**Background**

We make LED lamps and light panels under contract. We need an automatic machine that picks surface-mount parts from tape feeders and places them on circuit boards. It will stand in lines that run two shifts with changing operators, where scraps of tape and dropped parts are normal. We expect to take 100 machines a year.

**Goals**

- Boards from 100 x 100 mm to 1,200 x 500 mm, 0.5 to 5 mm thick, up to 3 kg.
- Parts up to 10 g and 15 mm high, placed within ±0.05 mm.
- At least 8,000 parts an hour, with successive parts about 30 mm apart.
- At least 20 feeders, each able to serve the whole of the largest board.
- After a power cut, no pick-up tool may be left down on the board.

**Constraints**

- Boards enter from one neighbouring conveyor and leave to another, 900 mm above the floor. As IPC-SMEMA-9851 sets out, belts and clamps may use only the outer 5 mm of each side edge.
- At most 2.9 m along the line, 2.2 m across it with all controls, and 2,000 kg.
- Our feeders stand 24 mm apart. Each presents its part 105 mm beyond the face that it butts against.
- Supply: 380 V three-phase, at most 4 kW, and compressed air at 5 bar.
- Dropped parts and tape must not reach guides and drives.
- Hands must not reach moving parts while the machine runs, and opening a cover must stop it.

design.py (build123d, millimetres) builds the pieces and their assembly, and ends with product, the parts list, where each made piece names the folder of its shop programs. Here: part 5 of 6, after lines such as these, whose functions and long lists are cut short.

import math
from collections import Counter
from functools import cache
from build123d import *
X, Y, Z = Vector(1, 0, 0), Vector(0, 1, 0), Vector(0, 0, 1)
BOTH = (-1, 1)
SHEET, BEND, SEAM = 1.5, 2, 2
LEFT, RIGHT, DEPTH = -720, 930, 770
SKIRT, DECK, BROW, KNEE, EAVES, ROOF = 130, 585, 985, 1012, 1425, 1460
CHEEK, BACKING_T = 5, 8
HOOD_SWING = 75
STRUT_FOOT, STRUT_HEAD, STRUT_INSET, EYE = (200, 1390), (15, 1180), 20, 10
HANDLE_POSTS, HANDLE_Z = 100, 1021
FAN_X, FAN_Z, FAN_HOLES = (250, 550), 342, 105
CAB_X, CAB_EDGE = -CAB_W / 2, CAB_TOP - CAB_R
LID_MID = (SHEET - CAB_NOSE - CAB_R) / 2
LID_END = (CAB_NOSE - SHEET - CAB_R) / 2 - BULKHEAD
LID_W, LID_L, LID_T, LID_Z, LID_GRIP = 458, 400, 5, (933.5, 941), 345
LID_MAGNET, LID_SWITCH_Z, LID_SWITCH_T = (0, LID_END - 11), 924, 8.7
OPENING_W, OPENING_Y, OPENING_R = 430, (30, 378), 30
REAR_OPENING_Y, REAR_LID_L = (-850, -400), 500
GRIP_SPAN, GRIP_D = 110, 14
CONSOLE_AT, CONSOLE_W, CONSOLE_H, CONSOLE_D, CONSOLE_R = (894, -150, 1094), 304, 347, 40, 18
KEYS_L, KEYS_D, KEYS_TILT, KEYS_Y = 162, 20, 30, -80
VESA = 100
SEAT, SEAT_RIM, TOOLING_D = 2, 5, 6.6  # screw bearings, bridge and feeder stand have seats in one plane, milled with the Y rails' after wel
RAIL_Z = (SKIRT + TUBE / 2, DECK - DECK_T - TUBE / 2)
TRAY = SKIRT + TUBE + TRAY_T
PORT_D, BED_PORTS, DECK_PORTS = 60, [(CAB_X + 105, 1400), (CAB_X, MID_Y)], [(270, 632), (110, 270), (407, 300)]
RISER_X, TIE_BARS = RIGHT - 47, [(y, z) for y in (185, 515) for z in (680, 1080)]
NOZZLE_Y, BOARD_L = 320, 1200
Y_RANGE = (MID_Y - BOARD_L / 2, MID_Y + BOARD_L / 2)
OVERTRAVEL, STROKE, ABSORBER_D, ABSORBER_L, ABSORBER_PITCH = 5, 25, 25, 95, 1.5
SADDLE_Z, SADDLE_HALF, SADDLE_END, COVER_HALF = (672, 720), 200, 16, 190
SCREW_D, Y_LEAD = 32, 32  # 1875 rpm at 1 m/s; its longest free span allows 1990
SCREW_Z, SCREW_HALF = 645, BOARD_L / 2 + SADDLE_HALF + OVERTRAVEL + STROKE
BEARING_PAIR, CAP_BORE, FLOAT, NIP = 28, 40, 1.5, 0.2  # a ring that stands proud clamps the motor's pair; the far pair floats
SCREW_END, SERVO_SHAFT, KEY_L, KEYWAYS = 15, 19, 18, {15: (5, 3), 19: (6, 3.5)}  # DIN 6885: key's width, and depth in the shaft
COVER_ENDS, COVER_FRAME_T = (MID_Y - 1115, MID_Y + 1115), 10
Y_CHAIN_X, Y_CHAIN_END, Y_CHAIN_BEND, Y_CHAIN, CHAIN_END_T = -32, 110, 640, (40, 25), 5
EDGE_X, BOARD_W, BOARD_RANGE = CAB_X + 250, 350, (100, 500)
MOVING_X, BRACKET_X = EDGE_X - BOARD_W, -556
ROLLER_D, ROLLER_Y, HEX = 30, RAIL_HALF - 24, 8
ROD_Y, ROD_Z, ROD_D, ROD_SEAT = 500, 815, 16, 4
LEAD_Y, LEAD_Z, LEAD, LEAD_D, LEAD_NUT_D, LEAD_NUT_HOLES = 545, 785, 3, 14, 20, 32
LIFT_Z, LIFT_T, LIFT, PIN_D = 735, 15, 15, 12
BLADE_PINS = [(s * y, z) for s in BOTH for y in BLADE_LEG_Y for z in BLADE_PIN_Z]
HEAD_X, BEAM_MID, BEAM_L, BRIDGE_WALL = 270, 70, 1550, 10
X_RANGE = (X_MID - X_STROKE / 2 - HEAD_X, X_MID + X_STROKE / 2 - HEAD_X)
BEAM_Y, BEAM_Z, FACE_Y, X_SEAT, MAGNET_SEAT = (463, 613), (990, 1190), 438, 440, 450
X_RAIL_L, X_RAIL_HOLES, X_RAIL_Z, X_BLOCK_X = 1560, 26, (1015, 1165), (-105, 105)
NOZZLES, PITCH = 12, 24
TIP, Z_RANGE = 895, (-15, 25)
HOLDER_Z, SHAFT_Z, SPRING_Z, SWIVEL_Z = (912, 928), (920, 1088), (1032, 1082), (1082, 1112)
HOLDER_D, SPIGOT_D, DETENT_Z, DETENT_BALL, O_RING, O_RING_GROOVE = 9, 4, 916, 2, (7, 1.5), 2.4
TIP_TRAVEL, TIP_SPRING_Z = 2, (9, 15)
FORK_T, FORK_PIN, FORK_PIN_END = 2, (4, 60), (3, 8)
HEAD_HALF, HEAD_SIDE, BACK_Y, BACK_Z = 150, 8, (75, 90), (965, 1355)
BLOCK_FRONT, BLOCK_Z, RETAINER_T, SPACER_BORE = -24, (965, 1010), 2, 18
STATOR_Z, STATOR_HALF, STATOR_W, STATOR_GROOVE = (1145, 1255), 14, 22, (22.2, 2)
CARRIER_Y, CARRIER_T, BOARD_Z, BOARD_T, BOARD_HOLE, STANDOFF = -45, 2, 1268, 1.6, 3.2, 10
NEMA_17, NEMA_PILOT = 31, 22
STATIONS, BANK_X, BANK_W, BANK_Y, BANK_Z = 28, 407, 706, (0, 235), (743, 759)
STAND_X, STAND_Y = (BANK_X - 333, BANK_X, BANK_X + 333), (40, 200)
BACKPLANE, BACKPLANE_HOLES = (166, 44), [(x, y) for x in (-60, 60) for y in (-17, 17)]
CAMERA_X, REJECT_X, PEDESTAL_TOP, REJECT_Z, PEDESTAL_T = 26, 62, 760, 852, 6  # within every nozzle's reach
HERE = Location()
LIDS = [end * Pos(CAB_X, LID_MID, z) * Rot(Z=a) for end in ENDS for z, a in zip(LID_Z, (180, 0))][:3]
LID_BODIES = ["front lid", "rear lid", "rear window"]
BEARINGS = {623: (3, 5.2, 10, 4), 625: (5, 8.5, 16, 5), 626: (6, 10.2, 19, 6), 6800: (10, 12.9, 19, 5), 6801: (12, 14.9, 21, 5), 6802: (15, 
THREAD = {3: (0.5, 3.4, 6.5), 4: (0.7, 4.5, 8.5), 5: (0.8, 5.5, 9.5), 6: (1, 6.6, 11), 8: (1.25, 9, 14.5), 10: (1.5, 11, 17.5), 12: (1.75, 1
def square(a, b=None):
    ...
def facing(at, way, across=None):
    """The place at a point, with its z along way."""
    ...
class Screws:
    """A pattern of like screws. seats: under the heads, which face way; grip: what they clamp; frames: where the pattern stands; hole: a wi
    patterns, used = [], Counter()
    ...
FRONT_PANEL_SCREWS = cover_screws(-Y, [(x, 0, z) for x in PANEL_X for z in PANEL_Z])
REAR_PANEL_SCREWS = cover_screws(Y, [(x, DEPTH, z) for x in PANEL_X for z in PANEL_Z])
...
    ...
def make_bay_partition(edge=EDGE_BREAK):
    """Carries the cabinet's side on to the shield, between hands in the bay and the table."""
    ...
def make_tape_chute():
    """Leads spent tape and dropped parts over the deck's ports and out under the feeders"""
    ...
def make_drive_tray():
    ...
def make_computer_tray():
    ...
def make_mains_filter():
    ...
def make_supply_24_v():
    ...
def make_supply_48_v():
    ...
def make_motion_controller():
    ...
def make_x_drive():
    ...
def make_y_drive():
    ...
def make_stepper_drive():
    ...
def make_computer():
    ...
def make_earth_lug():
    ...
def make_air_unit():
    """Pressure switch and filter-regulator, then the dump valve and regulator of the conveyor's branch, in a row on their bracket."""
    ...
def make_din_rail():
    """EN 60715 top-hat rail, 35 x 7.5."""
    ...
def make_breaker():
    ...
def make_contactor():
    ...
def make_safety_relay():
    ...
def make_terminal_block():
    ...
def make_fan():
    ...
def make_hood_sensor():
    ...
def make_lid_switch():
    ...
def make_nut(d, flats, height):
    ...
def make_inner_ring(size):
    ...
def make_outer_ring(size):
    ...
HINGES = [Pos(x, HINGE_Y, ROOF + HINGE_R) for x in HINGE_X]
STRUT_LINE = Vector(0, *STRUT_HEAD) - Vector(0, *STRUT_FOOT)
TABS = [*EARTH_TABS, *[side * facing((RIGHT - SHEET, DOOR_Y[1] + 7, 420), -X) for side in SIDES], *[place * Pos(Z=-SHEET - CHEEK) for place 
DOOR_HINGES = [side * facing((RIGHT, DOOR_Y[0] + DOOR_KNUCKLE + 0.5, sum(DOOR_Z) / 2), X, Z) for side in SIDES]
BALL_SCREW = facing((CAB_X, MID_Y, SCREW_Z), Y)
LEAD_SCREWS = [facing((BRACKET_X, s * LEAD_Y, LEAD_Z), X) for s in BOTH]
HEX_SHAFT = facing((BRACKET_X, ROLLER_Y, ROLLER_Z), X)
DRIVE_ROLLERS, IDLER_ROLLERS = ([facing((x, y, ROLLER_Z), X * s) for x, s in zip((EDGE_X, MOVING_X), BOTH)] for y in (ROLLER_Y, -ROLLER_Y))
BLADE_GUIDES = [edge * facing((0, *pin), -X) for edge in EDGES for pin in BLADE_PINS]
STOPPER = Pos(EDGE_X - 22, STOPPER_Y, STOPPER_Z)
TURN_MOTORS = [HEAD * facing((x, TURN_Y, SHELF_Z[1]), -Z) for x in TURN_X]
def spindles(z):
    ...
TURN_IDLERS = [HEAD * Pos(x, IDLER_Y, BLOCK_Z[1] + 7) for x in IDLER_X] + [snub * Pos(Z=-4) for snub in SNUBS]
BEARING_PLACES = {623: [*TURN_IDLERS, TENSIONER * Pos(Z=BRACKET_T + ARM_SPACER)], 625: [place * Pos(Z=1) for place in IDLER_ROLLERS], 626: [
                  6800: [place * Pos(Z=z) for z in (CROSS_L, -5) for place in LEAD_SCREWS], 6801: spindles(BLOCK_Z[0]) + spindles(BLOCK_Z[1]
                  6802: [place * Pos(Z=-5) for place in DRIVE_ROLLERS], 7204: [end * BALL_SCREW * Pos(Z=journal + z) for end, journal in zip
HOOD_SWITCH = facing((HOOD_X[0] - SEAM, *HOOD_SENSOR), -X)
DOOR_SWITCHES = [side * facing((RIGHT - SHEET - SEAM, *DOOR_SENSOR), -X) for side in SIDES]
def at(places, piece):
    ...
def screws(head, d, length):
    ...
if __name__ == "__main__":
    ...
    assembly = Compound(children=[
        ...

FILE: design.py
        HERE * make_latch_bar(),  # Latch bar-1
        *at(LUGS, make_latch_lug()),  # Latch lug
        *at([Pos(x - BANK_X, 0) for x in STAND_X], make_stand_web()),  # Stand web
        HERE * make_stand_foot(),  # Stand foot-1
        *at([HERE, Pos(2 * BANK_X, sum(STAND_Y)) * Rot(Z=180)], make_stand_end_foot()),  # Stand end foot
        *at([Pos((a + b) / 2, STAND_Y[0] + 18, 635) for a, b in zip(STAND_X, STAND_X[1:])], make_stand_tie()),  # Stand tie
        *at(BACKPLANES, make_backplane()),  # Backplane
        *at([board * Pos(x, y, BOARD_T) for board in BACKPLANES for x, y in BACKPLANE_HOLES], make_board_spacer()),  # Board spacer
        HERE * make_backplane_cover(),  # Backplane cover-1
        PEDESTALS[0] * make_pedestal(),  # Pedestal-1
        PEDESTALS[1] * make_reject_stand(),  # Reject stand-1
        Pos(CAMERA_X, NOZZLE_Y, PEDESTAL_TOP) * make_part_camera(),  # Part camera-1
        Pos(REJECT_X, NOZZLE_Y, REJECT_Z) * make_reject_tray(),  # Reject tray-1
        HERE * make_bay_shield(),  # Bay shield-1
        HERE * make_bay_partition(),  # Bay partition-1
        HERE * make_tape_chute(),  # Tape chute-1
        HERE * make_drive_tray(),  # Drive tray-1
        HERE * make_computer_tray(),  # Computer tray-1
        Pos(*UNITS["Mains filter"][:2], TRAY) * make_mains_filter(),  # Mains filter-1
        Pos(*UNITS["Supply 24 V"][:2], TRAY) * make_supply_24_v(),  # Supply 24 V-1
        Pos(*UNITS["Supply 48 V"][:2], TRAY) * make_supply_48_v(),  # Supply 48 V-1
        Pos(*UNITS["Motion controller"][:2], TRAY) * make_motion_controller(),  # Motion controller-1
        Pos(*UNITS["X drive"][:2], TRAY) * make_x_drive(),  # X drive-1
        Pos(*UNITS["Y drive"][:2], TRAY) * make_y_drive(),  # Y drive-1
        Pos(*UNITS["Stepper drive"][:2], TRAY) * make_stepper_drive(),  # Stepper drive-1
        Pos(*UNITS["Computer"][:2], TRAY) * make_computer(),  # Computer-1
        Pos(*UNITS["Air unit"][:2], TRAY) * make_air_unit(),  # Air unit-1
        Pos(sum(DIN_X) / 2, DIN_Y, TRAY) * make_din_rail(),  # DIN rail-1
        *at(EARTHS, make_earth_lug()),  # Earth lug
        *at([Pos(*port, DECK) for port in (*DECK_PORTS, *BED_PORTS)], make_port_liner()),  # Port liner
        *at([Pos(RIGHT - SHEET, *bar) * Rot(Z=90) for bar in TIE_BARS], make_tie_bar()),  # Tie bar
        *at([Pos(x, DIN_Y, TRAY) for x in SWITCHGEAR["Breaker"][0]], make_breaker()),  # Breaker
        *at([Pos(x, DIN_Y, TRAY) for x in SWITCHGEAR["Contactor"][0]], make_contactor()),  # Contactor
        *at([Pos(x, DIN_Y, TRAY) for x in SWITCHGEAR["Safety relay"][0]], make_safety_relay()),  # Safety relay
        *at([Pos(x, DIN_Y, TRAY) for x in SWITCHGEAR["Terminal block"][0]], make_terminal_block()),  # Terminal block
        *at([facing((x, DEPTH - SHEET, FAN_Z), -Y) for x in FAN_X], make_fan()),  # Fan
        *at([end * facing((CAB_X, LID_MID - LID_END, LID_SWITCH_Z), Y) for end in LID_ENDS], make_lid_switch()),  # Lid switch
        HOOD_SWITCH * make_hood_sensor(),  # Hood sensor-1
        *at(DOOR_SWITCHES, make_hood_sensor()),  # Door sensor
        *at([HOOD_SWITCH * Pos(Z=CHEEK), *[place * Pos(Z=BACKING_T - SEAM) for place in DOOR_SWITCHES]], make_nut(12, 18, 6)),  # Nut M12
        *at(BEARING_PLACES[623], make_inner_ring(623)),  # Inner ring 623
        *at(BEARING_PLACES[623], make_outer_ring(623)),  # Outer ring 623
        *at(BEARING_PLACES[625], make_inner_ring(625)),  # Inner ring 625
        *at(BEARING_PLACES[625], make_outer_ring(625)),  # Outer ring 625
        *at(BEARING_PLACES[626], make_inner_ring(626)),  # Inner ring 626
        *at(BEARING_PLACES[626], make_outer_ring(626)),  # Outer ring 626
        *at(BEARING_PLACES[6800], make_inner_ring(6800)),  # Inner ring 6800
        *at(BEARING_PLACES[6800], make_outer_ring(6800)),  # Outer ring 6800
        *at(BEARING_PLACES[6801], make_inner_ring(6801)),  # Inner ring 6801
        *at(BEARING_PLACES[6801], make_outer_ring(6801)),  # Outer ring 6801
        *at(BEARING_PLACES[6802], make_inner_ring(6802)),  # Inner ring 6802
        *at(BEARING_PLACES[6802], make_outer_ring(6802)),  # Outer ring 6802
        *at(BEARING_PLACES[7204], make_inner_ring(7204)),  # Inner ring 7204
        *at(BEARING_PLACES[7204], make_outer_ring(7204)),  # Outer ring 7204
        *screws("Button", 3, 8),  # Button screw M3x8
        *screws("Button", 3, 12),  # Button screw M3x12
        *screws("Button", 3, 16),  # Button screw M3x16
        *screws("Button", 4, 6),  # Button screw M4x6
        *screws("Button", 4, 8),  # Button screw M4x8
        *screws("Button", 4, 10),  # Button screw M4x10
        *screws("Button", 4, 12),  # Button screw M4x12
        *screws("Button", 4, 16),  # Button screw M4x16
        *screws("Button", 5, 8),  # Button screw M5x8
        *screws("Button", 5, 10),  # Button screw M5x10
        *screws("Button", 5, 12),  # Button screw M5x12
        *screws("Button", 5, 16),  # Button screw M5x16
        *screws("Button", 5, 25),  # Button screw M5x25
        *screws("Button", 5, 35),  # Button screw M5x35
        *screws("Button", 6, 12),  # Button screw M6x12
        *screws("Button", 6, 16),  # Button screw M6x16
        *screws("Button", 6, 20),  # Button screw M6x20
        *screws("Cap", 3, 8),  # Cap screw M3x8
        *screws("Cap", 3, 10),  # Cap screw M3x10
        *screws("Cap", 3, 12),  # Cap screw M3x12
        *screws("Cap", 3, 16),  # Cap screw M3x16
        *screws("Cap", 3, 20),  # Cap screw M3x20
        *screws("Cap", 3, 25),  # Cap screw M3x25
        *screws("Cap", 3, 30),  # Cap screw M3x30
        *screws("Cap", 3, 35),  # Cap screw M3x35
        *screws("Cap", 4, 8),  # Cap screw M4x8
        *screws("Cap", 4, 10),  # Cap screw M4x10
        *screws("Cap", 4, 12),  # Cap screw M4x12
        *screws("Cap", 4, 16),  # Cap screw M4x16
        *screws("Cap", 4, 25),  # Cap screw M4x25
        *screws("Cap", 4, 30),  # Cap screw M4x30
        *screws("Cap", 4, 40),  # Cap screw M4x40
        *screws("Cap", 5, 12),  # Cap screw M5x12
        *screws("Cap", 5, 14),  # Cap screw M5x14
        *screws("Cap", 5, 16),  # Cap screw M5x16
        *screws("Cap", 5, 25),  # Cap screw M5x25
        *screws("Cap", 6, 12),  # Cap screw M6x12
        *screws("Cap", 6, 16),  # Cap screw M6x16
        *screws("Cap", 6, 20),  # Cap screw M6x20
        *screws("Cap", 6, 25),  # Cap screw M6x25
        *screws("Cap", 6, 45),  # Cap screw M6x45
        *screws("Cap", 8, 20),  # Cap screw M8x20
        *screws("Cap", 8, 25),  # Cap screw M8x25
        *screws("Cap", 8, 30),  # Cap screw M8x30
        *screws("Cap", 8, 40),  # Cap screw M8x40
        *screws("Cap", 8, 60),  # Cap screw M8x60
        *screws("Cap", 8, 65),  # Cap screw M8x65
        *screws("Cap", 12, 35),  # Cap screw M12x35
        *screws("Cap", 12, 45),  # Cap screw M12x45
    ])

    # ---- Pieces

    def made(material, finish, *names):
        return {name: {"folder": name.lower().replace(" ", "_"), "material": material, "finish": finish} for name in names}

    def bought(what, finish, grams, *threads, **more):
        return {"bought": what, "finish": finish, "grams": grams, **({"threads": [t for row in threads for t in row]} if threads else {}), **more}

    def thread(d, start, end, centres=((0, 0),), male=False, pitch=None):
        """Threads along z."""
        return [{"male": male, "d": d, "pitch": pitch or THREAD[d][0], "from": [x, y, start], "to": [x, y, end]} for x, y in centres]

    def cross_thread(d, start, end, centres):
        """Tapped holes along y."""
        return [{"male": False, "d": d, "pitch": THREAD[d][0], "from": [x, start, z], "to": [x, end, z]} for x, z in centres]

    def pulley(what, hub, bore):
        return bought(f"timing pulley 2GT {what}", "aluminium", 8, cross_thread(3, -hub / 2, -bore / 2, [(0, 14)]))

    def bellows(finish, grams, material):
        return bought("pleated way cover 380 x 125 with end frames", finish, grams, cross_thread(4, 0, COVER_FRAME_T, COVER_HOLES), material=material)

    def chain(what, grams, *holes):
        return bought(f"drag chain {what}, with steel end brackets", "black plastic", grams, *[thread(4, 0, -CHAIN_END_T, row) for row in holes], material="steel DC01" if holes else "PA6")

    WHITE, BLUE, BLACK, ANODISED, TINT = "#eceef0 paint", "#17479e paint", "black paint", "black anodised", "#1558c8 clear"
    Y_GUIDE, X_GUIDE = "linear guide HGR25 x 1640 with two HGH25CA blocks", "linear guide HGR20 x 1560 with two HGH20CA blocks"
    X_MOTOR = "iron-core linear motor 200 N, 600 N peak, 3 A, with magnet plates 288"
    Y_MOTOR = "servo motor 1 kW 220 V, 3.2 N m, 3000 rpm, keyed shaft, 17-bit multi-turn absolute encoder"
    Z_MOTOR = "tubular linear motor 48 V, 9 N, 27 N peak, with encoder"
    STEPPER = "closed-loop stepper motor NEMA 17, 48 V 1.7 A, 0.45 N m"
    LIGHT_TOWER, ISOLATING_SWITCH, MONITOR = "three-colour LED tower 24 V 3 W", "rotary isolator 3-pole 380 V 25 A", "open-frame monitor 12.1 inch 24 V 12 W"
    LATCH = "quarter-turn latch M16 for a square key"
    Y_SCREW, WIDTH_SCREW = "ball screw 32 x 32, machined ends", "lead screw Tr14 x 3 with nut, machined ends"
    NOZZLE = "push-in vacuum nozzle with a tip sprung by 2 mm, 1 to 2 N"
    PIECES = {
        **made("steel DC01", WHITE, "Side wall", "Front right strap", "Rear right strap", "Front left strap", "Rear left strap", "Roof", "Door", "Front panel", "Rear panel",
               "Switch well", "Inlet well", "Right cabinet side", "Left cabinet side", "Cabinet nose", "Right tail side", "Left tail side", "Cabinet tail", "Cabinet end", "Rear top", "Tie bar"),
        **made("mild steel S235", WHITE, "Pillar cheek", "Roof ledge", "Hinge bar", "Cover bar", "Weld tab", "Arm backing", "Hood stop", "Sensor tab"),
        **made("steel DC01", BLUE, "Hood", "Rear cover", "Console face", "Console back", "Screen band", "Keyboard band"),
        **made("mild steel S235", BLUE, "Hood cheek"),
        **made("mild steel S235", BLACK, "Leg", "Bay rail", "Tunnel rail", "Side rail", "Cabinet rail", "End rail", "Bed", "Right deck", "Left deck", "Foot pad", "Long foot pad",
               "Rail bar", "Upright", "Upright flange", "Beam pad", "Beam", "Beam face"),
        **made("mild steel S235", "zinc steel", "Stand web", "Stand foot", "Stand end foot", "Stand tie", "Lift frame", "Bearing cap", "Thrust ring", "Idler arm", "Striker"),
        **made("steel DC01", BLACK, "Cover anchor", "Coupling guard", "Chain tray", "Pedestal", "Reject stand", "Bay shield", "Bay partition", "Tape chute", "Backplane cover"),
        **made("galvanised steel DX51D", "zinc steel", "Drive tray", "Computer tray", "Lift plate"),
        **made("stainless steel 304", "stainless steel", "Cabinet rim", "Bulkhead", "Clamp strip", "Belt ledge", "Clamp blade", "Feeder comb", "Feeder apron",
               "Latch bar", "Latch lug", "Retainer"),
        **made("stainless steel 303", "stainless steel", "Hood pivot", "Pillar pivot", "Nozzle holder", "Hex shaft"),
        **made("brass C360", "brass", "Blade guide", "Drive roller", "Idler roller", "Belt idler"),
        **made("brass C260", "brass", "Guide fork"),
        **made("hardened shaft steel", "steel", "Guide rod", "Guide pin"),
        **made("spring steel", "steel", "Return spring"),
        **made("aluminium 6061-T6", "aluminium", "Right rim corner", "Left rim corner", "Console arm", "Feeder base", "Locating plate", "Manifold", "Bearing spacer"),
        **made("aluminium 6061-T6", ANODISED, "Console post", "Saddle side", "Saddle end", "Nut carrier", "Bearing block", "Servo bracket", "Table", "Fixed rail", "Moving rail", "Side bracket",
               "Reject tray", "Stop block", "Head plate", "Head cheek", "Spindle block", "Motor shelf", "Motor bar", "Chain arm"),
        **made("aluminium 5052-H32", ANODISED, "Nozzle guard", "Head cover", "Board carrier", "Button bezel"),
        **made("aluminium 5052-H32", "aluminium", "Mouse tray"),
        **made("aluminium 5052-H32", WHITE, "Button plate"),
        **made("aluminium 6063-T6", ANODISED, "Lid track"),
        **made("acrylic", TINT, "Hood window", "Rear window", "Lid"),
        **made("FR4", "black plastic", "Head board", "Backplane"),
        "Hood handle": bought("aluminium bar handle 320", "aluminium", 250, thread(5, 0, 12, [(s * HANDLE_POSTS, 0) for s in BOTH])),
        "Lid handle": bought("bow handle 110", "black plastic", 35, thread(4, 0, 10, [(s * GRIP_SPAN / 2, 0) for s in BOTH])),
        "Hinge pin leaf": bought("butt hinge 80 x 54", "stainless steel", 70), "Hinge leaf": bought("butt hinge 80 x 54", "stainless steel", 60),
        "Door hinge pin leaf": bought("weld-on hinge 330", WHITE, 120, material="steel DC01"), "Door hinge leaf": bought("weld-on hinge 330", WHITE, 110, material="steel DC01"),
        "Gas spring tube": bought("gas spring 8/18, 250 N, 366 long", "black paint", 220), "Gas spring rod": bought("gas spring 8/18, 250 N, 366 long", "chrome", 120),
        "Latch housing": bought(LATCH, "chrome", 18, thread(16, 0, -12, male=True, pitch=1)), "Latch spindle": bought(LATCH, "chrome", 8, thread(4, -15, -6)),
        "Latch cam": bought("cam 36 for a quarter-turn latch", "zinc steel", 15),
        "Work lamp": bought("LED bar 600, 24 V 8 W", "white plastic", 190, material="aluminium 6063-T6"), "Port liner": bought("long grommet for a hole of 60", "black rubber", 16, material="rubber"),
        "Mouse": bought("wireless mouse", "black plastic", 90),
        "Monitor": bought(MONITOR, "black plastic", 1500, thread(4, -SHEET - CONSOLE_D, -32, square(VESA))), "Screen": bought(MONITOR, "#8fe3f7 plastic", 100),
        "Keyboard": bought("stainless panel keyboard USB", "stainless steel", 900, thread(4, -SHEET - KEYS_D, -12, KEYBOARD_HOLES)),
        **{name: bought(f"push button 16 mm 24 V, {colour}", f"{colour} plastic", 20, thread(16, 0, -16, male=True, pitch=1))
           for name, colour in (("Start button", "green"), ("Halt button", "red"), ("Push button", "grey"))},
        "Grommet": bought("grommet for a hole of 25", "black rubber", 3, material="rubber"),
        "Tower base": bought(LIGHT_TOWER, "white plastic", 200, thread(20, 0, -20, male=True, pitch=1.5)), "Tower cap": bought(LIGHT_TOWER, "white plastic", 15),
        "Green lamp": bought(LIGHT_TOWER, "#3fa535 plastic", 50), "Amber lamp": bought(LIGHT_TOWER, "#ffd21e plastic", 50), "Red lamp": bought(LIGHT_TOWER, "#d8262c plastic", 50),
        "Stop button": bought("emergency stop button 22 mm, two break contacts", "red plastic", 60, thread(22, 0, -14, male=True, pitch=1)),
        "Stop button nut": bought("lock nut M22 x 1", "black plastic", 3, thread(22, 0, 6, pitch=1)),
        "Isolator plate": bought(ISOLATING_SWITCH + ", handle", "#f58a1f plastic", 20), "Isolator knob": bought(ISOLATING_SWITCH + ", handle", "#c81e1e plastic", 30),
        "Isolator switch": bought(ISOLATING_SWITCH, "grey plastic", 180, thread(4, -SHEET, -SHEET - 12, ISOLATOR_HOLES)),
        "Air inlet": bought("bulkhead push-in coupling M20 for 10 mm tube", "nickel", 60, thread(20, 0, -14, male=True, pitch=1.5)),
        "Mains gland": bought("cable gland M20", "black plastic", 12, thread(20, 0, -14, male=True, pitch=1.5)),
        "Mains plug": bought("mains plug IEC 60309, 380 V 16 A, 3P+N+E", "red plastic", 190),
        "Levelling foot": bought("levelling foot 100, M24", BLACK, 2400, thread(24, 82, 170, male=True, pitch=3)),
        "Foot nut": {"bought": "ISO4032 M24", "finish": "blackened steel"}, "Nut M20": {"bought": "ISO4035 M20x1.5"}, "Nut M16": {"bought": "ISO4035 M16x1"},
        "Y rail": bought(Y_GUIDE, "steel", 5270), "Y block": bought(Y_GUIDE, "steel", 510, thread(6, 40, 32, square(35))),
        "X rail": bought(X_GUIDE, "steel", 3450), "X block": bought(X_GUIDE, "steel", 300, thread(5, 30, 24, square(36, 32))),
        "Ball screw": bought(Y_SCREW, "steel", 10200, *[thread(20, -s * (journal + BEARING_PAIR), -s * (journal + 42), male=True, pitch=1) for s, journal in zip(BOTH, JOURNALS)]),
        "Ball nut": bought(Y_SCREW, "steel", 1350),
        "Screw key": bought("parallel key DIN 6885 A 5 x 5 x 18", "steel", 3.3), "Servo key": bought("parallel key DIN 6885 A 6 x 6 x 18", "steel", 4.7),
        "Bearing nut": bought("bearing lock nut KM4", "blackened steel", 30, thread(20, 0, 10, pitch=1)),
        "Coupling": bought("disc coupling 40 x 50, keyed bores 15 and 19", "aluminium", 140,
                           *[cross_thread(6, -20, depth - shaft / 2 - width, [(0, KEY_AT[shaft])]) for shaft, (width, depth) in KEYWAYS.items()]),
        "Servo": bought(Y_MOTOR, BLACK, 3190), "Servo shaft": bought(Y_MOTOR, "steel", 210),
        "Hood buffer": bought("rubber buffer 15 x 10, M4 stud", "black rubber", 4, thread(4, 0, -10, male=True), material="rubber"),
        "Shock absorber": bought("hydraulic shock absorber M25 x 1.5, stroke 25, 100 J", "blackened steel", 280, thread(ABSORBER_D, 0, -ABSORBER_L, male=True, pitch=ABSORBER_PITCH)),
        "Absorber nut": bought("lock nut M25 x 1.5", "blackened steel", 25, thread(ABSORBER_D, 0, 8, pitch=ABSORBER_PITCH)),
        "Stop ring": bought("urethane stop ring 28 x 5 for a 16 shaft", "black rubber", 2.5, material="TPU"), "Cover shim": bought("slotted shim 24 x 24, chosen to fill a gap of 1 to 3", "zinc steel", 7),
        "Cable clamp": bought("two-tier cable clamp for eight cables", "black plastic", 70, thread(4, BACK_Z[1], BACK_Z[1] - 12, CLAMP_HOLES)),
        "Front way cover": bellows("black fabric", 1300, "fabric"), "Rear way cover": bellows("black fabric", 1300, "fabric"), "Way cover frame": bellows("black plastic", 175, "PVC"),

        "Y chain": chain("25 x 40, R52", 380), "Y chain end": chain("25 x 40, R52", 18, Y_END_HOLES),
        "X chain": chain("50 x 60, R125", 1200), "X chain end": chain("50 x 60, R125", 30, X_END_HOLES),
        "Rod bush": bought("flanged linear ball bush LMK16UU", "steel", 105), "Pin bush": bought("flanged linear ball bush LMK12UU", "steel", 60),
        "Lead screw": bought(WIDTH_SCREW, "steel", 540), "Lead nut": bought(WIDTH_SCREW, "brass", 55),
        "Idler shim": bought("shim ring DIN 988 5 x 8 x 1", "steel", 0.3), "Arm shim": bought("spacer 3.2 x 5 x 11", "steel", 1), "Idler spacer": bought("spacer 3.2 x 5 x 7", "steel", 0.7),
        "Snub spacer": bought("spacer 3.2 x 5 x 15", "steel", 1.4), "Board spacer": bought("nylon spacer 3.2 x 6 x 4", "white plastic", 0.1),
        "Board belt": bought("antistatic flat belt 3 x 1 with a fabric back that slides at friction 0.2", "green rubber", 9, material="TPU"),
        **{name: bought(f"timing belt 2GT 6 wide, {name.lower()}", "black rubber", grams, material="rubber") for name, grams in (("Link belt", 18), ("Width belt", 2), ("Feed belt", 3), ("Turn belt", 4))},
        "Pulley 12": pulley("30 teeth, bore 12", 20, 12), "Hex pulley": pulley("30 teeth, hexagon 8", 16, HEX), "Motor pulley": pulley("20 teeth, bore 5", 13, 5),
        "Pulley 10": bought("twin timing pulley 2GT 30 teeth, bore 10", "aluminium", 11, cross_thread(3, -BIG_R - 1.2, -5, [(0, 10)])),
        "Stepper": bought(STEPPER, BLACK, 400, thread(3, 0, -4.5, square(NEMA_17))), "Stepper shaft": bought(STEPPER, "steel", 8),
        "Support pin": bought("board support pin on a pot magnet", "steel", 220),
        "Clamp cylinder": bought("compact air cylinder 40 x 15, spring return, with reed switch", "aluminium", 230, thread(5, 0, -11, square(40))),
        "Clamp piston": bought("compact air cylinder 40 x 15, spring return, with reed switch", "chrome", 24, thread(8, LIFT_Z - SADDLE_Z[1], 0)),
        "Stop cylinder": bought("air cylinder 10 x 15, spring return", "aluminium", 90), "Stop pin": bought("air cylinder 10 x 15, spring return", "chrome", 15),
        "Board sensor": bought("reflex light sensor 24 V", "black plastic", 12), "Valve island": bought("valve island 24 V with two valves and five sensor inputs", "grey plastic", 220),
        "Magnet plate": bought(X_MOTOR, "nickel", 1350), "Motor coil": bought(X_MOTOR, "black plastic", 2000, thread(5, 0, 9, COIL_HOLES)),
        "Scale": bought("self-adhesive scale tape 1300", "steel", 30), "Read head": bought("linear encoder read head 1 um, 5 V", "black plastic", 30, thread(3, 0, 7, [(-12, 0), (12, 0)])),
        "Limit switch": bought("inductive sensor 24 V", "black plastic", 15), "Lid switch": bought("magnetic safety switch 24 V, two contacts", "black plastic", 15), "Lid magnet": {"bought": "MAGNET 10x4"},
        "Travel switch": bought("flat inductive sensor 24 V, sensing sideways, range 5 on all metals", "black plastic", 15),
        **{name: bought("inductive safety sensor M12, 24 V, range 4", "nickel", 30, thread(12, 0, 35, male=True, pitch=1)) for name in ("Hood sensor", "Door sensor")}, "Nut M12": {"bought": "ISO4035 M12x1"},
        "Spline nut": bought("hollow ball spline 5 x 168, machined ends", "steel", 55),
        "Spline shaft": bought("hollow ball spline 5 x 168, machined ends", "chrome", 21, thread(5, SWIVEL_Z[0] - SHAFT_Z[0], SHAFT_Z[1] - SHAFT_Z[0], male=True)),
        "Nozzle": bought(NOZZLE, "blackened steel", 4), "Nozzle tip": bought(NOZZLE, "blackened steel", 0.8), "Tip spring": bought(NOZZLE, "steel", 0.05),
        "Detent ball": {"bought": f"BALL {DETENT_BALL}"}, "O-ring": {"bought": "ORING 7x1.5"}, "Fork pin": bought("hardened ground shaft 4 g6 x 60 with an undercut M3 x 8 end and a slot", "steel", 6.3, thread(FORK_PIN_END[0], 0, FORK_PIN_END[1], male=True)),
        "Swivel rotor": bought("ball-bearing vacuum swivel M5", "steel", 6, thread(5, 0, 6)), "Swivel body": bought("ball-bearing vacuum swivel M5", "aluminium", 14, thread(4, 30, 23)),
        "Lift stator": bought(Z_MOTOR, ANODISED, 190), "Lift rod": bought(Z_MOTOR, "stainless steel", 65, thread(4, 0, -6, male=True)),
        "Gallery plug": bought("plug M16 x 1.5 with sealing ring", "nickel", 20, thread(16, 0, -10, male=True, pitch=1.5)),
        "Gallery fitting": bought("push-in fitting M16 x 1.5 with sealing ring, for 8 mm tube", "nickel", 30, thread(16, 0, -10, male=True, pitch=1.5)),
        "Ejector": bought("vacuum ejector with vacuum and blow-off valves 24 V 1 W, filter and vacuum switch", "#b9c7d6 plastic", 55),
        "Mark camera": bought("mark camera with lens and lamp, 24 V 5 W", ANODISED, 380), "Part camera": bought("part camera with lens and strobe, 24 V 8 W", ANODISED, 400),
        "Head drive": bought("14-axis servo and stepper drive 48 V 20 A", "dark grey paint", 800),
        "Mains filter": bought("mains filter 3-phase 380 V 16 A", "aluminium", 1100), "Supply 24 V": bought("power supply 24 V 14 A with fused outputs", "aluminium", 800), "Supply 48 V": bought("power supply 48 V 21 A with fused outputs", "aluminium", 1500),
        "Motion controller": bought("motion controller with I/O, 24 V 15 W", "dark grey paint", 900), "X drive": bought("servo drive 220 V 6 A, 18 A peak, with 24 V logic supply and STO", "dark grey plastic", 1600),
        "Y drive": bought("servo drive 220 V 1 kW, 18 A peak, with 24 V logic supply and STO", "dark grey plastic", 1600), "Stepper drive": bought("two-axis closed-loop stepper drive 48 V 3 A", "black paint", 600),
        "Computer": bought("industrial computer 220 V 250 W", "grey paint", 9000), "Air unit": bought("air service unit with dump valve 24 V, two regulators and pressure switch", "aluminium", 1800),
        "DIN rail": bought("top-hat rail 35 x 7.5", "zinc steel", 115), "Breaker": bought("circuit breaker 3-pole C16", "white plastic", 350, material="PA6"),
        "Contactor": bought("contactor 3-pole 18 A, coil 24 V", "grey plastic", 480, material="PA6"), "Safety relay": bought("two-channel safety relay 24 V with instant and delayed contacts", "yellow plastic", 350, material="PA6"),
        "Terminal block": bought("terminal block with fuses and earth terminals", "grey plastic", 200, material="PA6"), "Earth lug": bought("ring terminal M4 with a serrated washer", "tin", 3),
        "Fan": bought("fan 120 mm 24 V 5 W", "black plastic", 160, thread(4, 0, 25, square(FAN_HOLES))),
        "Set screw M3": {"bought": "ISO4026 M3x4"}, "Set screw M6": {"bought": "ISO4026 M6x8"}, "Washer M4": bought("wide washer 4.3 x 12 x 1", "zinc steel", 0.8), "Washer M3": bought("wide washer 3.2 x 9 x 0.8", "zinc steel", 0.4),
        "Dowel": {"bought": "ISO2338 10x40"}, "Small dowel": {"bought": "ISO2338 4x16"}, "Standoff": {"bought": f"STANDOFF M3x{STANDOFF}"},
        **{f"{ring} ring {size}": {"bought": f"BEARING {size}"} for ring in ("Inner", "Outer") for size in BEARINGS if size != 7204},
        "Inner ring 7204": bought("angular-contact ball bearing 7204 2RS", "steel", 40), "Outer ring 7204": bought("angular-contact ball bearing 7204 2RS", "steel", 70),
        **{s.piece: {"bought": f"{'ISO4762' if s.head == 'Cap' else 'ISO7380'} M{s.d}x{s.length}"} for s in Screws.patterns},
    }

    # ---- Bodies and joints

    def some(piece, *numbers):
        return [f"{piece}-{n}" for n in numbers]

    def each(count, *pieces):
        return [f"{piece}-{n + 1}" for piece in pieces for n in range(count)]

    def nth(n, *pieces):
        return [f"{piece}-{n}" for piece in pieces]

    def guides(rail, *pieces):
        return [f"{piece}-{(rail - 1) * len(BLADE_PINS) + k + 1}" for piece in pieces for k in range(len(BLADE_PINS))]

    def joint(name, kind, on, moves, place, axis, span=None, **more):
        return {"name": name, "type": kind, "on": on, "moves": moves, "at": place.position, "axis": axis, **({"range": span} if span else {}), **more}

    ROW, DOORS, CAMS = range(1, NOZZLES + 1), ("right door", "left door"), ("right latch", "left latch")
    LID_PANES = ["Lid-1", "Lid-2", "Rear window-1"]
    BODIES = {
        "frame": [],
        "table": [*each(4, "Y block", "Pin bush", "Outer ring 6800", "Stop ring"), *some("Washer M3", *range(9, 22)), *each(2, "Saddle side", "Saddle end", "Way cover frame", "Guide rod"),
                  *guides(1, "Blade guide", "Washer M4"), *each(3, "Board sensor"), *some("Stepper", 3, 4), "Inner ring 623-7", "Travel switch-3",
                  *nth(1, "Ball nut", "Nut carrier", "Idler arm", "Arm shim", "Table", "Fixed rail", "Side bracket", "Clamp strip", "Belt ledge", "Board belt", "Link belt", "Width belt", "Feed belt",
                       "Clamp cylinder", "Stop cylinder", "Valve island", "Y chain end", "Idler shim", "Inner ring 625", "Outer ring 626", "Outer ring 6802")],
        "ball screw": [*nth(1, "Ball screw", "Coupling", "Servo shaft", "Screw key", "Servo key"), *each(2, "Bearing nut", "Set screw M6"), *each(4, "Inner ring 7204")],
        "moving rail": ["Moving rail-1", *each(2, "Rod bush", "Lead nut"), *guides(2, "Blade guide", "Washer M4"), *some("Washer M3", *range(22, 27)),
                        *nth(2, "Clamp strip", "Belt ledge", "Board belt", "Idler shim", "Inner ring 625", "Outer ring 6802")],
        "front lead screw": ["Lead screw-1", "Pulley 10-1", "Set screw M3-13", *some("Inner ring 6800", 1, 3)],
        "rear lead screw": ["Lead screw-2", "Pulley 10-2", "Set screw M3-14", *some("Inner ring 6800", 2, 4)],
        "belt shaft": [*nth(1, "Hex shaft", "Hex pulley", "Drive roller", "Inner ring 6802", "Inner ring 626"), "Set screw M3-15"],
        "sliding roller": nth(2, "Drive roller", "Inner ring 6802"),
        **{f"idler roller {n}": nth(n, "Idler roller", "Outer ring 625") for n in (1, 2)},
        **{f"stepper rotor {n}": [*nth(n, "Stepper shaft", "Motor pulley"), f"Set screw M3-{15 + n}"] for n in (1, 2, 3, 4)},
        "lift plate": [*nth(1, "Lift frame", "Lift plate", "Clamp piston"), *each(4, "Guide pin"), *each(6, "Support pin")],
        **{f"blade {n}": nth(n, "Clamp blade") for n in (1, 2)},
        "stop pin": ["Stop pin-1"],
        "head": [*nth(1, "Head plate", "Motor coil", "Read head", "Spindle block", "Motor shelf", "Motor bar", "Manifold", "Gallery plug", "Gallery fitting", "Head cover", "Board carrier", "Head board",
                      "Head drive", "Chain arm", "X chain end", "Mark camera", "Striker", "Cable clamp"), *each(2, "Head cheek", "Retainer", "Turn belt", "Stepper", "Nozzle guard", "Snub spacer"), *each(4, "X block", "Idler spacer"),
                 *each(6, "Standoff", "Inner ring 623"), *each(8, "Washer M3"), *each(12, "Small dowel"), *each(NOZZLES, "Lift stator", "Ejector", "Bearing spacer", "Fork pin"), *each(2 * NOZZLES, "Outer ring 6801")],
        **{f"sleeve {n}": [*nth(n, "Spline nut", "Pulley 12", "Set screw M3"), *some("Inner ring 6801", n, n + NOZZLES)] for n in ROW},
        **{f"spindle {n}": nth(n, "Spline shaft", "Nozzle holder", "Detent ball", "O-ring", "Nozzle", "Swivel rotor") for n in ROW},
        **{f"tip {n}": nth(n, "Nozzle tip") for n in ROW},
        **{f"mover {n}": nth(n, "Lift rod", "Guide fork", "Swivel body") for n in ROW},
        **{f"turn idler {n}": nth(n, "Belt idler", "Outer ring 623") for n in range(1, 7)},
        "link idler": nth(7, "Belt idler", "Outer ring 623"),
        "hood": [*nth(1, "Hood", "Hood window", "Hood handle", "Hinge bar"), *each(2, "Hood cheek", "Hinge leaf", "Hood pivot"), "Earth lug-8"],
        **{f"gas spring {part} {n}": nth(n, f"Gas spring {part}") for part in ("tube", "rod") for n in (1, 2)},
        **{door: [*nth(n, "Door", "Door hinge leaf", "Latch housing", "Weld tab"), f"Nut M16-{n + 4}", f"Earth lug-{n + 3}"] for n, door in enumerate(DOORS, 1)},
        **{cam: nth(n, "Latch spindle", "Latch cam") for n, cam in enumerate(CAMS, 1)},
        **{lid: [sheet, *nth(n, "Lid handle", "Lid magnet")] for n, lid, sheet in zip((1, 2, 3), LID_BODIES, LID_PANES)},
    }
    for pattern in Screws.patterns:
        for k, body in enumerate(pattern.bodies):
            BODIES[body] += pattern.of(k)

    LID_TRAVEL, WINDOW_TRAVEL = LID_GRIP - GRIP_D / 2 - OPENING_Y[0], 2 * LID_END - REAR_LID_L
    STRUT_TRAVEL = (Vector(0, *STRUT_HEAD).rotate(Axis(HINGES[0].position, -X), HOOD_SWING) - Vector(0, *STRUT_FOOT)).length - STRUT_LINE.length
    LEADERS = (1, 7)
    JOINTS = [
        joint("x", "slide", "frame", "head", Pos(HEAD_X, X_SEAT, X_RAIL_Z[0]), X, X_RANGE),
        joint("y", "slide", "frame", "table", Pos(CAB_X, 0, SCREW_Z), Y, Y_RANGE),
        joint("ball screw", "hinge", "frame", "ball screw", BALL_SCREW, Y),
        *[joint(f"z {n}", "slide", "head", f"mover {n}", place, Z, Z_RANGE) for n, place in zip(ROW, spindles(STATOR_Z[0]))],
        *[joint(f"turn {n}", "hinge", "head", f"sleeve {n}", place, Z, (-180, 180) if n in LEADERS else None) for n, place in zip(ROW, spindles(BLOCK_Z[1]))],
        *[joint(f"spline {n}", "slide", f"sleeve {n}", f"spindle {n}", place, Z, Z_RANGE) for n, place in zip(ROW, spindles(BLOCK_Z[1]))],
        *[joint(f"tip {n}", "slide", f"spindle {n}", f"tip {n}", place, Z, (0, TIP_TRAVEL)) for n, place in zip(ROW, spindles(TIP + 6))],
        *[joint(f"stepper {n}", "hinge", "head" if n < 3 else "table", f"stepper rotor {n}", place, Z if n < 3 else X) for n, place in enumerate(TURN_MOTORS + MOUNTS, 1)],
        *[joint(f"turn idler {n}", "hinge", "head", f"turn idler {n}", place, Z) for n, place in enumerate(TURN_IDLERS, 1)],
        joint("link idler", "hinge", "table", "link idler", TENSIONER, X),
        joint("width", "slide", "table", "moving rail", Pos(MOVING_X, -ROD_Y, ROD_Z), -X, [w - BOARD_W for w in BOARD_RANGE]),
        *[joint(name, "hinge", "table", name, place, X) for name, place in zip(("front lead screw", "rear lead screw"), LEAD_SCREWS)],
        joint("belts", "hinge", "table", "belt shaft", HEX_SHAFT, X),
        joint("sliding roller", "slide", "belt shaft", "sliding roller", DRIVE_ROLLERS[1], -X, [w - BOARD_W for w in BOARD_RANGE]),
        *[joint(f"idler roller {n}", "hinge", body, f"idler roller {n}", place, X) for n, body, place in zip((1, 2), RAIL_BODIES, IDLER_ROLLERS)],
        joint("clamp", "slide", "table", "lift plate", Pos(CAB_X, 0, LIFT_Z), Z, (0, LIFT)),
        *[joint(f"blade {n}", "slide", body, f"blade {n}", place, Z, (0, LIFT)) for n, body, place in zip((1, 2), RAIL_BODIES, BLADE_GUIDES[::2])],
        joint("board stop", "slide", "table", "stop pin", STOPPER, Z, (0, LIFT)),
        joint("hood", "hinge", "frame", "hood", HINGES[0], -X, (0, HOOD_SWING), holds_by=nth(1, "Gas spring tube", "Gas spring rod")),
        *[joint(f"gas spring eye {n}", "hinge", "frame", f"gas spring tube {n}", Pos(x, *STRUT_FOOT), X) for n, (x, _) in enumerate(STRUT_X, 1)],
        # The gas springs' own end stops end the hood's swing, and they have stroke to spare when it is shut
        *[joint(f"gas spring {n}", "slide", f"gas spring tube {n}", f"gas spring rod {n}", Pos(x, *STRUT_FOOT), STRUT_LINE.normalized(), (0, math.ceil(STRUT_TRAVEL))) for n, (x, _) in enumerate(STRUT_X, 1)],
        *[joint(door, "hinge", "frame", door, place, -Z, (0, 100), after={cam: 90}, holds_by=nth(n, "Latch cam", "Side wall")) for n, door, cam, place in zip((1, 2), DOORS, CAMS, DOOR_HINGES)],
        *[joint(cam, "hinge", door, cam, place, place.z_axis.direction, (0, 90), holds_by=nth(n, "Latch spindle", "Latch housing")) for n, door, cam, place in zip((1, 2), DOORS, CAMS, LATCHES)],
        *[joint(lid, "slide", "frame", lid, place, -place.y_axis.direction, (0, travel)) for lid, place, travel in zip(LID_BODIES, LIDS, (LID_TRAVEL, LID_TRAVEL, WINDOW_TRAVEL))],  # the front two one at a time
    ]

    def belted(follows, drive, wheel, driver, belt_copy, **more):
        return {"follows": follows, "drive": drive, "between": [wheel, driver], "belt": belt_copy, **more}

    COUPLES = [
        {"follows": "ball screw", "drive": "y", "ratio": -360 / Y_LEAD, "between": ["Ball screw-1", "Ball nut-1"], "unit": True},
        {"follows": "front lead screw", "drive": "width", "ratio": 360 / LEAD, "between": ["Lead screw-1", "Lead nut-1"], "unit": True},
        belted("rear lead screw", "front lead screw", "Pulley 10-2", "Pulley 10-1", "Link belt-1"),
        belted("link idler", "front lead screw", "Belt idler-7", "Pulley 10-1", "Link belt-1", crossed=True),
        belted("stepper 3", "front lead screw", "Motor pulley-3", "Pulley 10-1", "Width belt-1"),
        belted("stepper 4", "belts", "Motor pulley-4", "Hex pulley-1", "Feed belt-1"),
        *[belted(f"idler roller {n}", "belts", *nth(n, "Idler roller", "Drive roller", "Board belt")) for n in (1, 2)],
    ]
    for bank, first in enumerate(LEADERS, 1):
        lead = (f"Pulley 12-{first}", f"Turn belt-{bank}")
        COUPLES += [belted(f"stepper {bank}", f"turn {first}", f"Motor pulley-{bank}", *lead),
                    *[belted(f"turn {n}", f"turn {first}", f"Pulley 12-{n}", *lead) for n in range(first + 1, first + 6)],
                    *[belted(f"turn idler {n}", f"turn {first}", f"Belt idler-{n}", *lead, crossed=True) for n in (2 * bank - 1, 2 * bank, bank + 4)]]

    # ---- Joins: MAG welds on base and bridge, TIG stitch welds on covers; the hoods' windows and the tracks are bonded with foam tape, which is given no thickness

    def joined(how, one, *others):
        return [[other, one, how] for other in others]

    RAIL_LEGS = {"Bay rail": [(2, 3), (5, 6)], "Tunnel rail": [(1, 2), (4, 5)], "Side rail": [(1, 4), (2, 5), (3, 6)], "Cabinet rail": [(7,), (8, 2), (10, 5), (9,)], "End rail": [(7, 8), (9, 10)]}
    PILLARS = [("Front right strap-1", "Rear right strap-1", "Pillar cheek-2", "Pillar cheek-3"), ("Front left strap-1", "Rear left strap-1", "Pillar cheek-1", "Pillar cheek-4")]
    CABINETS = [nth(1, "Cabinet nose", "Right cabinet side", "Left cabinet side"), nth(1, "Cabinet tail", "Right tail side", "Left tail side")]
    JOINS = [
        *[[f"{rail}-{2 * k + level}", f"Leg-{leg}", "weld"] for rail, bays in RAIL_LEGS.items() for k, legs in enumerate(bays) for leg in legs for level in (1, 2)],
        *[[f"Cabinet rail-{a}", f"Tunnel rail-{b}", "weld"] for a, b in ((1, 1), (2, 2), (7, 3), (8, 4))],
        *[[pad, f"Leg-{leg}", "weld"] for pad, leg in zip(each(8, "Foot pad") + each(2, "Long foot pad"), (1, 4, 3, 6, 7, 9, 8, 10, 2, 5))],
        *joined("weld", "Bed-1", *each(2, "Rail bar"), *some("Tunnel rail", 2, 4), *some("Cabinet rail", 2, 4, 6, 8), *some("End rail", 2, 4)),
        *joined("weld", "Right deck-1", *some("Bay rail", 2, 4), "Side rail-6"), *joined("weld", "Left deck-1", "Side rail-2"),
        *[j for n in (1, 2) for j in joined("weld", f"Upright-{n}", *some("Upright flange", n, n + 2))],
        *joined("weld", "Beam-1", "Beam face-1", *each(2, "Beam pad")),
        *[[f"Dowel-{n + 1}", f"Upright flange-{n // 2 + 1}", "press"] for n in range(8)],
        *[[f"Dowel-{n}", foot, "press"] for foot, numbers in (("Bearing block-1", (9, 10)), ("Bearing block-2", (11, 12)), ("Servo bracket-1", (13, 14))) for n in numbers],
        *[[f"Small dowel-{n + 1}", f"Head cheek-{n // 2 % 2 + 1}", "press"] for n in range(12)], *joined("press", "Reject stand-1", *some("Small dowel", 13, 14)), ["Reject tray-1", "Reject stand-1", "rests"],
        *[[*nth(n, "Nozzle holder", "Spline shaft"), "press"] for n in ROW],
        *[[f"Stop ring-{n + 1}", f"Guide rod-{n % 2 + 1}", "press"] for n in range(4)], ["Lift plate-1", "Lift frame-1", "glue"],
        *joined("weld", "Stand web-1", "Stand end foot-1", "Stand tie-1"), *joined("weld", "Stand web-2", "Stand foot-1", *each(2, "Stand tie")), *joined("weld", "Stand web-3", "Stand end foot-2", "Stand tie-2"),
        *[j for n, (front, rear, front_cheek, rear_cheek) in enumerate(PILLARS, 1) for j in (
            *joined("weld", f"Side wall-{n}", front, rear, f"Door hinge pin leaf-{n}", f"Weld tab-{n + 3}", f"Sensor tab-{n}"), *joined("weld", front, front_cheek, f"Roof ledge-{n}"), *joined("weld", rear, rear_cheek, f"Roof ledge-{n}"),
            *joined("weld", f"Door-{n}", f"Door hinge leaf-{n}", f"Weld tab-{n}"), *joined("weld", rear_cheek, f"Weld tab-{n + 5}"), *joined("weld", front_cheek, f"Hood stop-{3 - n}"),
            *joined("weld", *CABINETS[n - 1]), *joined("weld", f"Cabinet end-{n}", *CABINETS[n - 1][1:], f"Inlet well-{n}"))],
        *joined("weld", "Hood-1", "Hinge bar-1", *each(2, "Hood cheek")), *joined("glue", "Hood-1", "Hood window-1"), *joined("glue", "Rear cover-1", "Hood window-2"),
        *joined("weld", "Front right strap-1", "Arm backing-1"), *joined("weld", "Side wall-1", "Arm backing-1", *each(4, "Tie bar")),
        *joined("weld", "Roof-1", "Hinge bar-2", "Cover bar-1"), *joined("weld", "Front panel-1", "Switch well-1", "Weld tab-3"),
        *joined("weld", "Cabinet rim-1", *some("Bulkhead", 1, 2)), *joined("weld", "Rear top-1", *some("Bulkhead", 3, 4)),

        *joined("glue", "Cabinet rim-1", *each(2, "Lid track")), *joined("glue", "Rear top-1", *some("Lid track", 3, 4)), *joined("glue", "Beam face-1", "Scale-1"),
        *[[f"Lid magnet-{n}", sheet, "glue"] for n, sheet in enumerate(LID_PANES, 1)],
        *joined("weld", "Console face-1", "Screen band-1", "Keyboard band-1"),
        ["Mouse-1", "Mouse tray-1", "rests"], ["Screen-1", "Monitor-1", "glue"], ["Front way cover-1", "Way cover frame-1", "glue"], ["Rear way cover-1", "Way cover frame-2", "glue"],
        *joined("snap", "DIN rail-1", *nth(1, "Breaker", "Safety relay", "Terminal block"), *each(2, "Contactor")),
        *joined("magnet", "Lift plate-1", *each(6, "Support pin")),
        *joined("press", "Moving rail-1", "Outer ring 6802-2"),
        *joined("press", "Fixed rail-1", "Outer ring 6802-1", *some("Outer ring 6800", 1, 2)),
        *joined("press", "Side bracket-1", *some("Outer ring 6800", 3, 4), "Outer ring 626-1"),
        *[j for n in (1, 2) for j in (*joined("press", f"Lead screw-{n}", *some("Inner ring 6800", n, n + 2)), [*nth(n, "Inner ring 6802", "Drive roller"), "press"], [*nth(n, "Outer ring 625", "Idler roller"), "press"])],
        ["Inner ring 626-1", "Hex shaft-1", "press"], *[[*nth(n, "Outer ring 623", "Belt idler"), "press"] for n in (1, 2, 3, 4, 5)],
        *[j for n in ROW for j in joined("press", f"Spline nut-{n}", *some("Inner ring 6801", n, n + NOZZLES))],
        *joined("press", "Board carrier-1", *each(6, "Standoff")),
    ]

    # ---- Order of assembly

    def put(copies, way=None, travel=60, **more):
        return {"put": [copies] if isinstance(copies, str) else copies, **({"from": way, "travel": travel} if way else {}), **more}

    def screw(*patterns, frame=None):
        """A step for each pattern and each way that its screws face."""
        steps = []
        for s in patterns:
            ways = {}
            for k in range(len(s.ways)) if frame is None else [frame]:
                ways.setdefault(tuple(round(v, 4) + 0 for v in s.ways[k]), []).extend(s.of(k))
            steps += [put(copies, way, s.length + s.sunk + 2) for way, copies in ways.items()]
        return steps

    def one_by_one(*patterns):
        return [put(copy, s.way, s.length + 2) for s in patterns for copy in s.copies]

    def round_carriage(pattern, along, middle, carriage, shift):
        """A track's screws: first those in the open, then the rest with the carriage pushed aside."""
        covered = [copy for copy, place in zip(pattern.copies, pattern.places) if abs(place.position.dot(along) - middle) < SADDLE_HALF]
        return [put([copy for copy in pattern.copies if copy not in covered], pattern.ways[0]), put(covered, pattern.ways[0], aside={copy: along * shift for copy in carriage})]

    def built_aside(name, way, travel, *steps, first=None):
        return [{"group": name, "steps": list(steps)}, put(f"@{name}", path=[first, way * travel]) if first else put(f"@{name}", way, travel)]

    def rings(size, *numbers):
        return some(f"Inner ring {size}", *numbers) + some(f"Outer ring {size}", *numbers)

    def wound(*copies):
        # The belts are endless, and are slipped over their wheels from a free end
        return put(list(copies), in_place="wound")

    def units(*names):
        return [put(nth(1, *names), Z), *screw(*[UNIT_SCREWS[name] for name in names])]

    def earthed(*numbers):
        return [put(copies, EARTH_SCREWS.ways[n - 1], 25) for n in numbers for copies in (f"Earth lug-{n}", EARTH_SCREWS.of(n - 1))]

    def belt_idler(n, way):
        return built_aside(f"belt idler {n}", way, 20, put(f"Belt idler-{n}"), put(rings(623, n), way))

    def dressed_rail(n, inward):
        """Ledge, rollers, belt, blade and strip of one conveyor rail."""
        return [put(f"Belt ledge-{n}", inward), put(some("Washer M3", *range(12 + 5 * n, 17 + 5 * n)), -inward), *screw(LEDGE_SCREWS, frame=n - 1),
                put(rings(6802, n), inward), put(f"Drive roller-{n}", inward), put(f"Idler shim-{n}", inward),
                *built_aside(f"idler {n}", inward, 30, put(f"Idler roller-{n}"), put(rings(625, n), -inward)), *screw(IDLER_SCREWS[n - 1]), wound(f"Board belt-{n}"),
                put(guides(n, "Blade guide"), inward), put(f"Clamp blade-{n}", inward), put(guides(n, "Washer M4"), inward), *screw(BLADE_SCREWS, frame=n - 1),
                put(f"Clamp strip-{n}", Z), *screw(STRIP_SCREWS, frame=n - 1)]

    def conveyor_motor(n):
        return built_aside(f"conveyor motor {n}", -X, 60, put(nth(n + 2, "Stepper", "Stepper shaft")), put(f"Motor pulley-{n + 2}", X), put(f"Set screw M3-{17 + n}", -Y))

    def magnet_plates(numbers, **more):
        return [put(copies, -Y, **more) for n in numbers for copies in (f"Magnet plate-{n}", MAGNET_SCREWS.of(n - 1))]

    def absorber(n, way):
        return [put(f"Shock absorber-{n}", way, 100), put(f"Absorber nut-{n}", -way, 70)]

    def dowelled(first):
        return [put(some("Small dowel", n, n + 1), X * s, 20) for n, s in zip((first, first + 2), BOTH)]

    def shimmed(*patterns, frame=None, onward=()):
        """Shims slide into the gap behind a cover's screws, from below or above."""
        every = [copy for s in SHIMMED for copy in s.copies]
        chosen = [(copy, place) for s in patterns for copy, place in zip(s.copies, s.places) if frame is None or copy in s.of(frame)]
        return [put(f"Cover shim-{every.index(copy) + 1}", path=[Z * 80, *onward] if place.position.Z > RAIL_Z[1] else [Z * -80]) for copy, place in chosen]

    def lids(numbers, tracks, out):
        """The tracks slide through the bulkheads and over the lids' edges."""
        return [*[step for n in numbers for step in built_aside(f"lid {n}", -Z, 60, put(LID_PANES[n - 1]), put(f"Lid magnet-{n}", Z))], put(some("Lid track", *tracks), out, 900),
                *[step for n in numbers for step in (put(f"Lid handle-{n}", Z), *screw(GRIP_SCREWS, frame=n - 1), put(f"Lid switch-{n}", -Z), *screw(LID_SWITCH_SCREWS, frame=n - 1))]]

    def cabinet(n, out, fitting, *top):
        return [*built_aside(f"cabinet {n}", out, 950, put(CABINETS[n - 1][0]), put(CABINETS[n - 1][1:], -out), put(f"Cabinet end-{n}", -Z, 450), put(f"Inlet well-{n}", -out),
                             put(fitting, out), put(f"Nut M20-{n}", -out), *built_aside(f"cabinet top {n}", Z, 80, *top), *screw(RIM_SCREWS, frame=n - 1)),
                *shimmed(*CAB_SIDE_SCREWS, frame=n - 1), *screw(CAB_END_SCREWS, *CAB_SIDE_SCREWS, frame=n - 1)]

    def pillar(n, out, welded, *fittings):
        front, rear, *cheeks = PILLARS[n - 1]
        return [*built_aside(f"pillar {n}", out, 320, put(f"Side wall-{n}"), put(front, -out), put(rear, -out), put(cheeks, -out), put([f"Roof ledge-{n}", f"Hood stop-{3 - n}", f"Sensor tab-{n}", *some("Weld tab", n + 3, n + 5), *welded], -out),
                             put(nth(n, "Door hinge pin leaf", "Door hinge leaf"), -out), put(f"Door-{n}", out), put(f"Weld tab-{n}", -out), *earthed(n + 3),
                             put(nth(n, "Latch housing", "Latch spindle"), out), put(f"Nut M16-{n + 4}", -out), put(f"Latch cam-{n}", -out), *screw(CAM_SCREWS, frame=n - 1),
                             put(f"Door sensor-{n}", -out), put(f"Nut M12-{n + 1}", -out),
                             put(f"Hood buffer-{3 - n}", -Y), *fittings), *shimmed(PILLAR_SCREWS[n - 1], onward=[out * -120]), *screw(PILLAR_SCREWS[n - 1])]

    def glazed(n, out, *steps):
        return built_aside(f"glazed cover {n}", out, 320, *steps, put(f"Hood window-{n}", -out), put(f"Hood handle-{n}", out), *screw(HANDLE_SCREWS, frame=n - 1))

    BASE = [
        put(each(10, "Leg")), *[put(each(2 * len(bays), rail)[level::2], way, 120) for rail, bays in RAIL_LEGS.items() for level, way in enumerate((-Z, Z))],
        put(each(8, "Foot pad") + each(2, "Long foot pad"), -Z), *earthed(1, 2, 3),
        put(nth(1, "Bed", "Right deck", "Left deck"), Z), put(each(2, "Rail bar"), Z), put(each(10, "Foot nut"), -Z), put(each(10, "Levelling foot"), -Z, 100), put(each(5, "Port liner"), Z),
        *built_aside("computer tray", -Y, 1550, put("Computer tray-1"), *units("Computer", "Air unit"), first=Z * 10),
        *built_aside("drive tray", -Y, 760, put("Drive tray-1"), *units(*list(UNITS)[:7]), put("DIN rail-1", Z), *screw(DIN_SCREWS),
                     put([*nth(1, "Breaker", "Safety relay", "Terminal block"), *each(2, "Contactor")], Z), first=Z * 10), *one_by_one(*TRAY_SCREWS),
    ]
    TABLE_AXIS = [
        *[put([f"Y rail-{n}", *some("Y block", 2 * n - 1, 2 * n)], Z) for n in (1, 2)], *round_carriage(Y_RAIL_SCREWS, Y, 0, each(4, "Y block"), 500),
        put(each(2, "Travel switch"), Z), *screw(Y_SWITCH_SCREWS), put(each(2, "Saddle side"), Z), *screw(Y_BLOCK_SCREWS), put("Nut carrier-1", Z, 140), *screw(*NUT_CARRIER_SCREWS),
        put(["Ball screw-1", "Ball nut-1"], Y, 800), *screw(BALL_NUT_SCREWS), put(each(2, "Saddle end"), Z, 140), *screw(*SADDLE_END_SCREWS),
        *[step for n, way in ((1, Y), (2, -Y)) for step in (put(f"Bearing block-{n}", path=[way * 4, Z * SEAT, way * 100]), put(rings(7204, 2 * n - 1), way, 80), put(rings(7204, 2 * n), way, 80),
                                                            put(f"Bearing nut-{n}", way), *absorber(n, -way))],
        put("Thrust ring-1", Y), put("Bearing cap-1", Y), put("Bearing cap-2", -Y), *screw(CAP_SCREWS), put("Screw key-1", Z), put("Coupling-1", Y), put("Servo bracket-1", path=[Y * 4, Z * SEAT, Y * 60]),
        put(some("Dowel", *range(9, 15)), Z), *screw(HOUSING_SCREWS, Y_BRACKET_SCREWS),
        *built_aside("servo", Y, 60, put(["Servo-1", "Servo shaft-1"]), put("Servo key-1", Z)), *screw(Y_MOTOR_SCREWS), put(each(2, "Set screw M6"), Z, 20),
        put("Coupling guard-1", Z, 100), *screw(COUPLING_GUARD_SCREWS),
        put(["Front way cover-1", "Way cover frame-1"], Z, 140), put(["Rear way cover-1", "Way cover frame-2"], Z, 140), *screw(*COVER_SADDLE_SCREWS),
        put(each(2, "Cover anchor"), Z, 140), *screw(ANCHOR_SCREWS, COVER_ANCHOR_SCREWS),
        put(["Y chain-1", "Y chain end-1"], Z), *screw(Y_CHAIN_FOOT_SCREWS),
    ]
    CONVEYOR = [
        put("Table-1"), put(each(4, "Pin bush"), -Z), *screw(PIN_BUSH_SCREWS), put(["Clamp cylinder-1", "Clamp piston-1"], -Z), *screw(CYLINDER_SCREWS), put(each(4, "Guide pin"), Z, 80),
        put("Lift frame-1", Z), put("Lift plate-1", Z), *screw(PISTON_SCREW, GUIDE_SCREWS), put("Valve island-1", -Z), *screw(ISLAND_SCREWS),
        *built_aside("fixed rail", Z, 160, put("Fixed rail-1"), put(rings(6800, 1, 2), -X), *dressed_rail(1, -X), *conveyor_motor(1), *conveyor_motor(2), put(some("Washer M3", *range(9, 17)), X),
                     *screw(CONVEYOR_MOTOR_SCREWS), put(["Stop cylinder-1", "Stop pin-1"], -X), put(each(3, "Board sensor"), -X), *screw(STOPPER_SCREWS, BOARD_SENSOR_SCREWS)), *screw(FIXED_RAIL_SCREWS),
        *built_aside("moving rail", -X, 560, put("Moving rail-1"), put(each(2, "Rod bush"), X), *screw(ROD_BUSH_SCREWS), *dressed_rail(2, X), *[put(nth(n, "Lead screw", "Lead nut"), X, 200) for n in (1, 2)], *screw(LEAD_NUT_SCREWS),
                     put("Hex shaft-1", X, 200), put(each(2, "Guide rod"), X, 220), put(each(2, "Stop ring"), -X), put(some("Stop ring", 3, 4), X, 80)),
        *built_aside("side bracket", -X, 40, put("Side bracket-1"), put(rings(6800, 3, 4) + rings(626, 1), X), put("Travel switch-3", X), *screw(WIDTH_SWITCH_SCREWS)),
        *screw(BRACKET_SCREWS, *ROD_SCREWS), put([*each(2, "Pulley 10"), "Hex pulley-1"], X), put(some("Set screw M3", 13, 14, 15), Z, 10),
        put("Idler arm-1", X), put("Arm shim-1", X), *belt_idler(7, X), *screw(IDLER_ARM_SCREW, LINK_IDLER_SCREW), wound("Width belt-1", "Feed belt-1", "Link belt-1"), put(each(6, "Support pin"), Z, 150),
    ]
    CARRIAGE = [*each(4, "X block"), *nth(1, "Head plate", "Motor coil", "Read head", "Striker", "Head drive"),
                *[copy for s in (X_BLOCK_SCREWS, COIL_SCREWS, READER_SCREWS, STRIKER_SCREWS, LIFT_DRIVE_SCREWS) for copy in s.copies]]
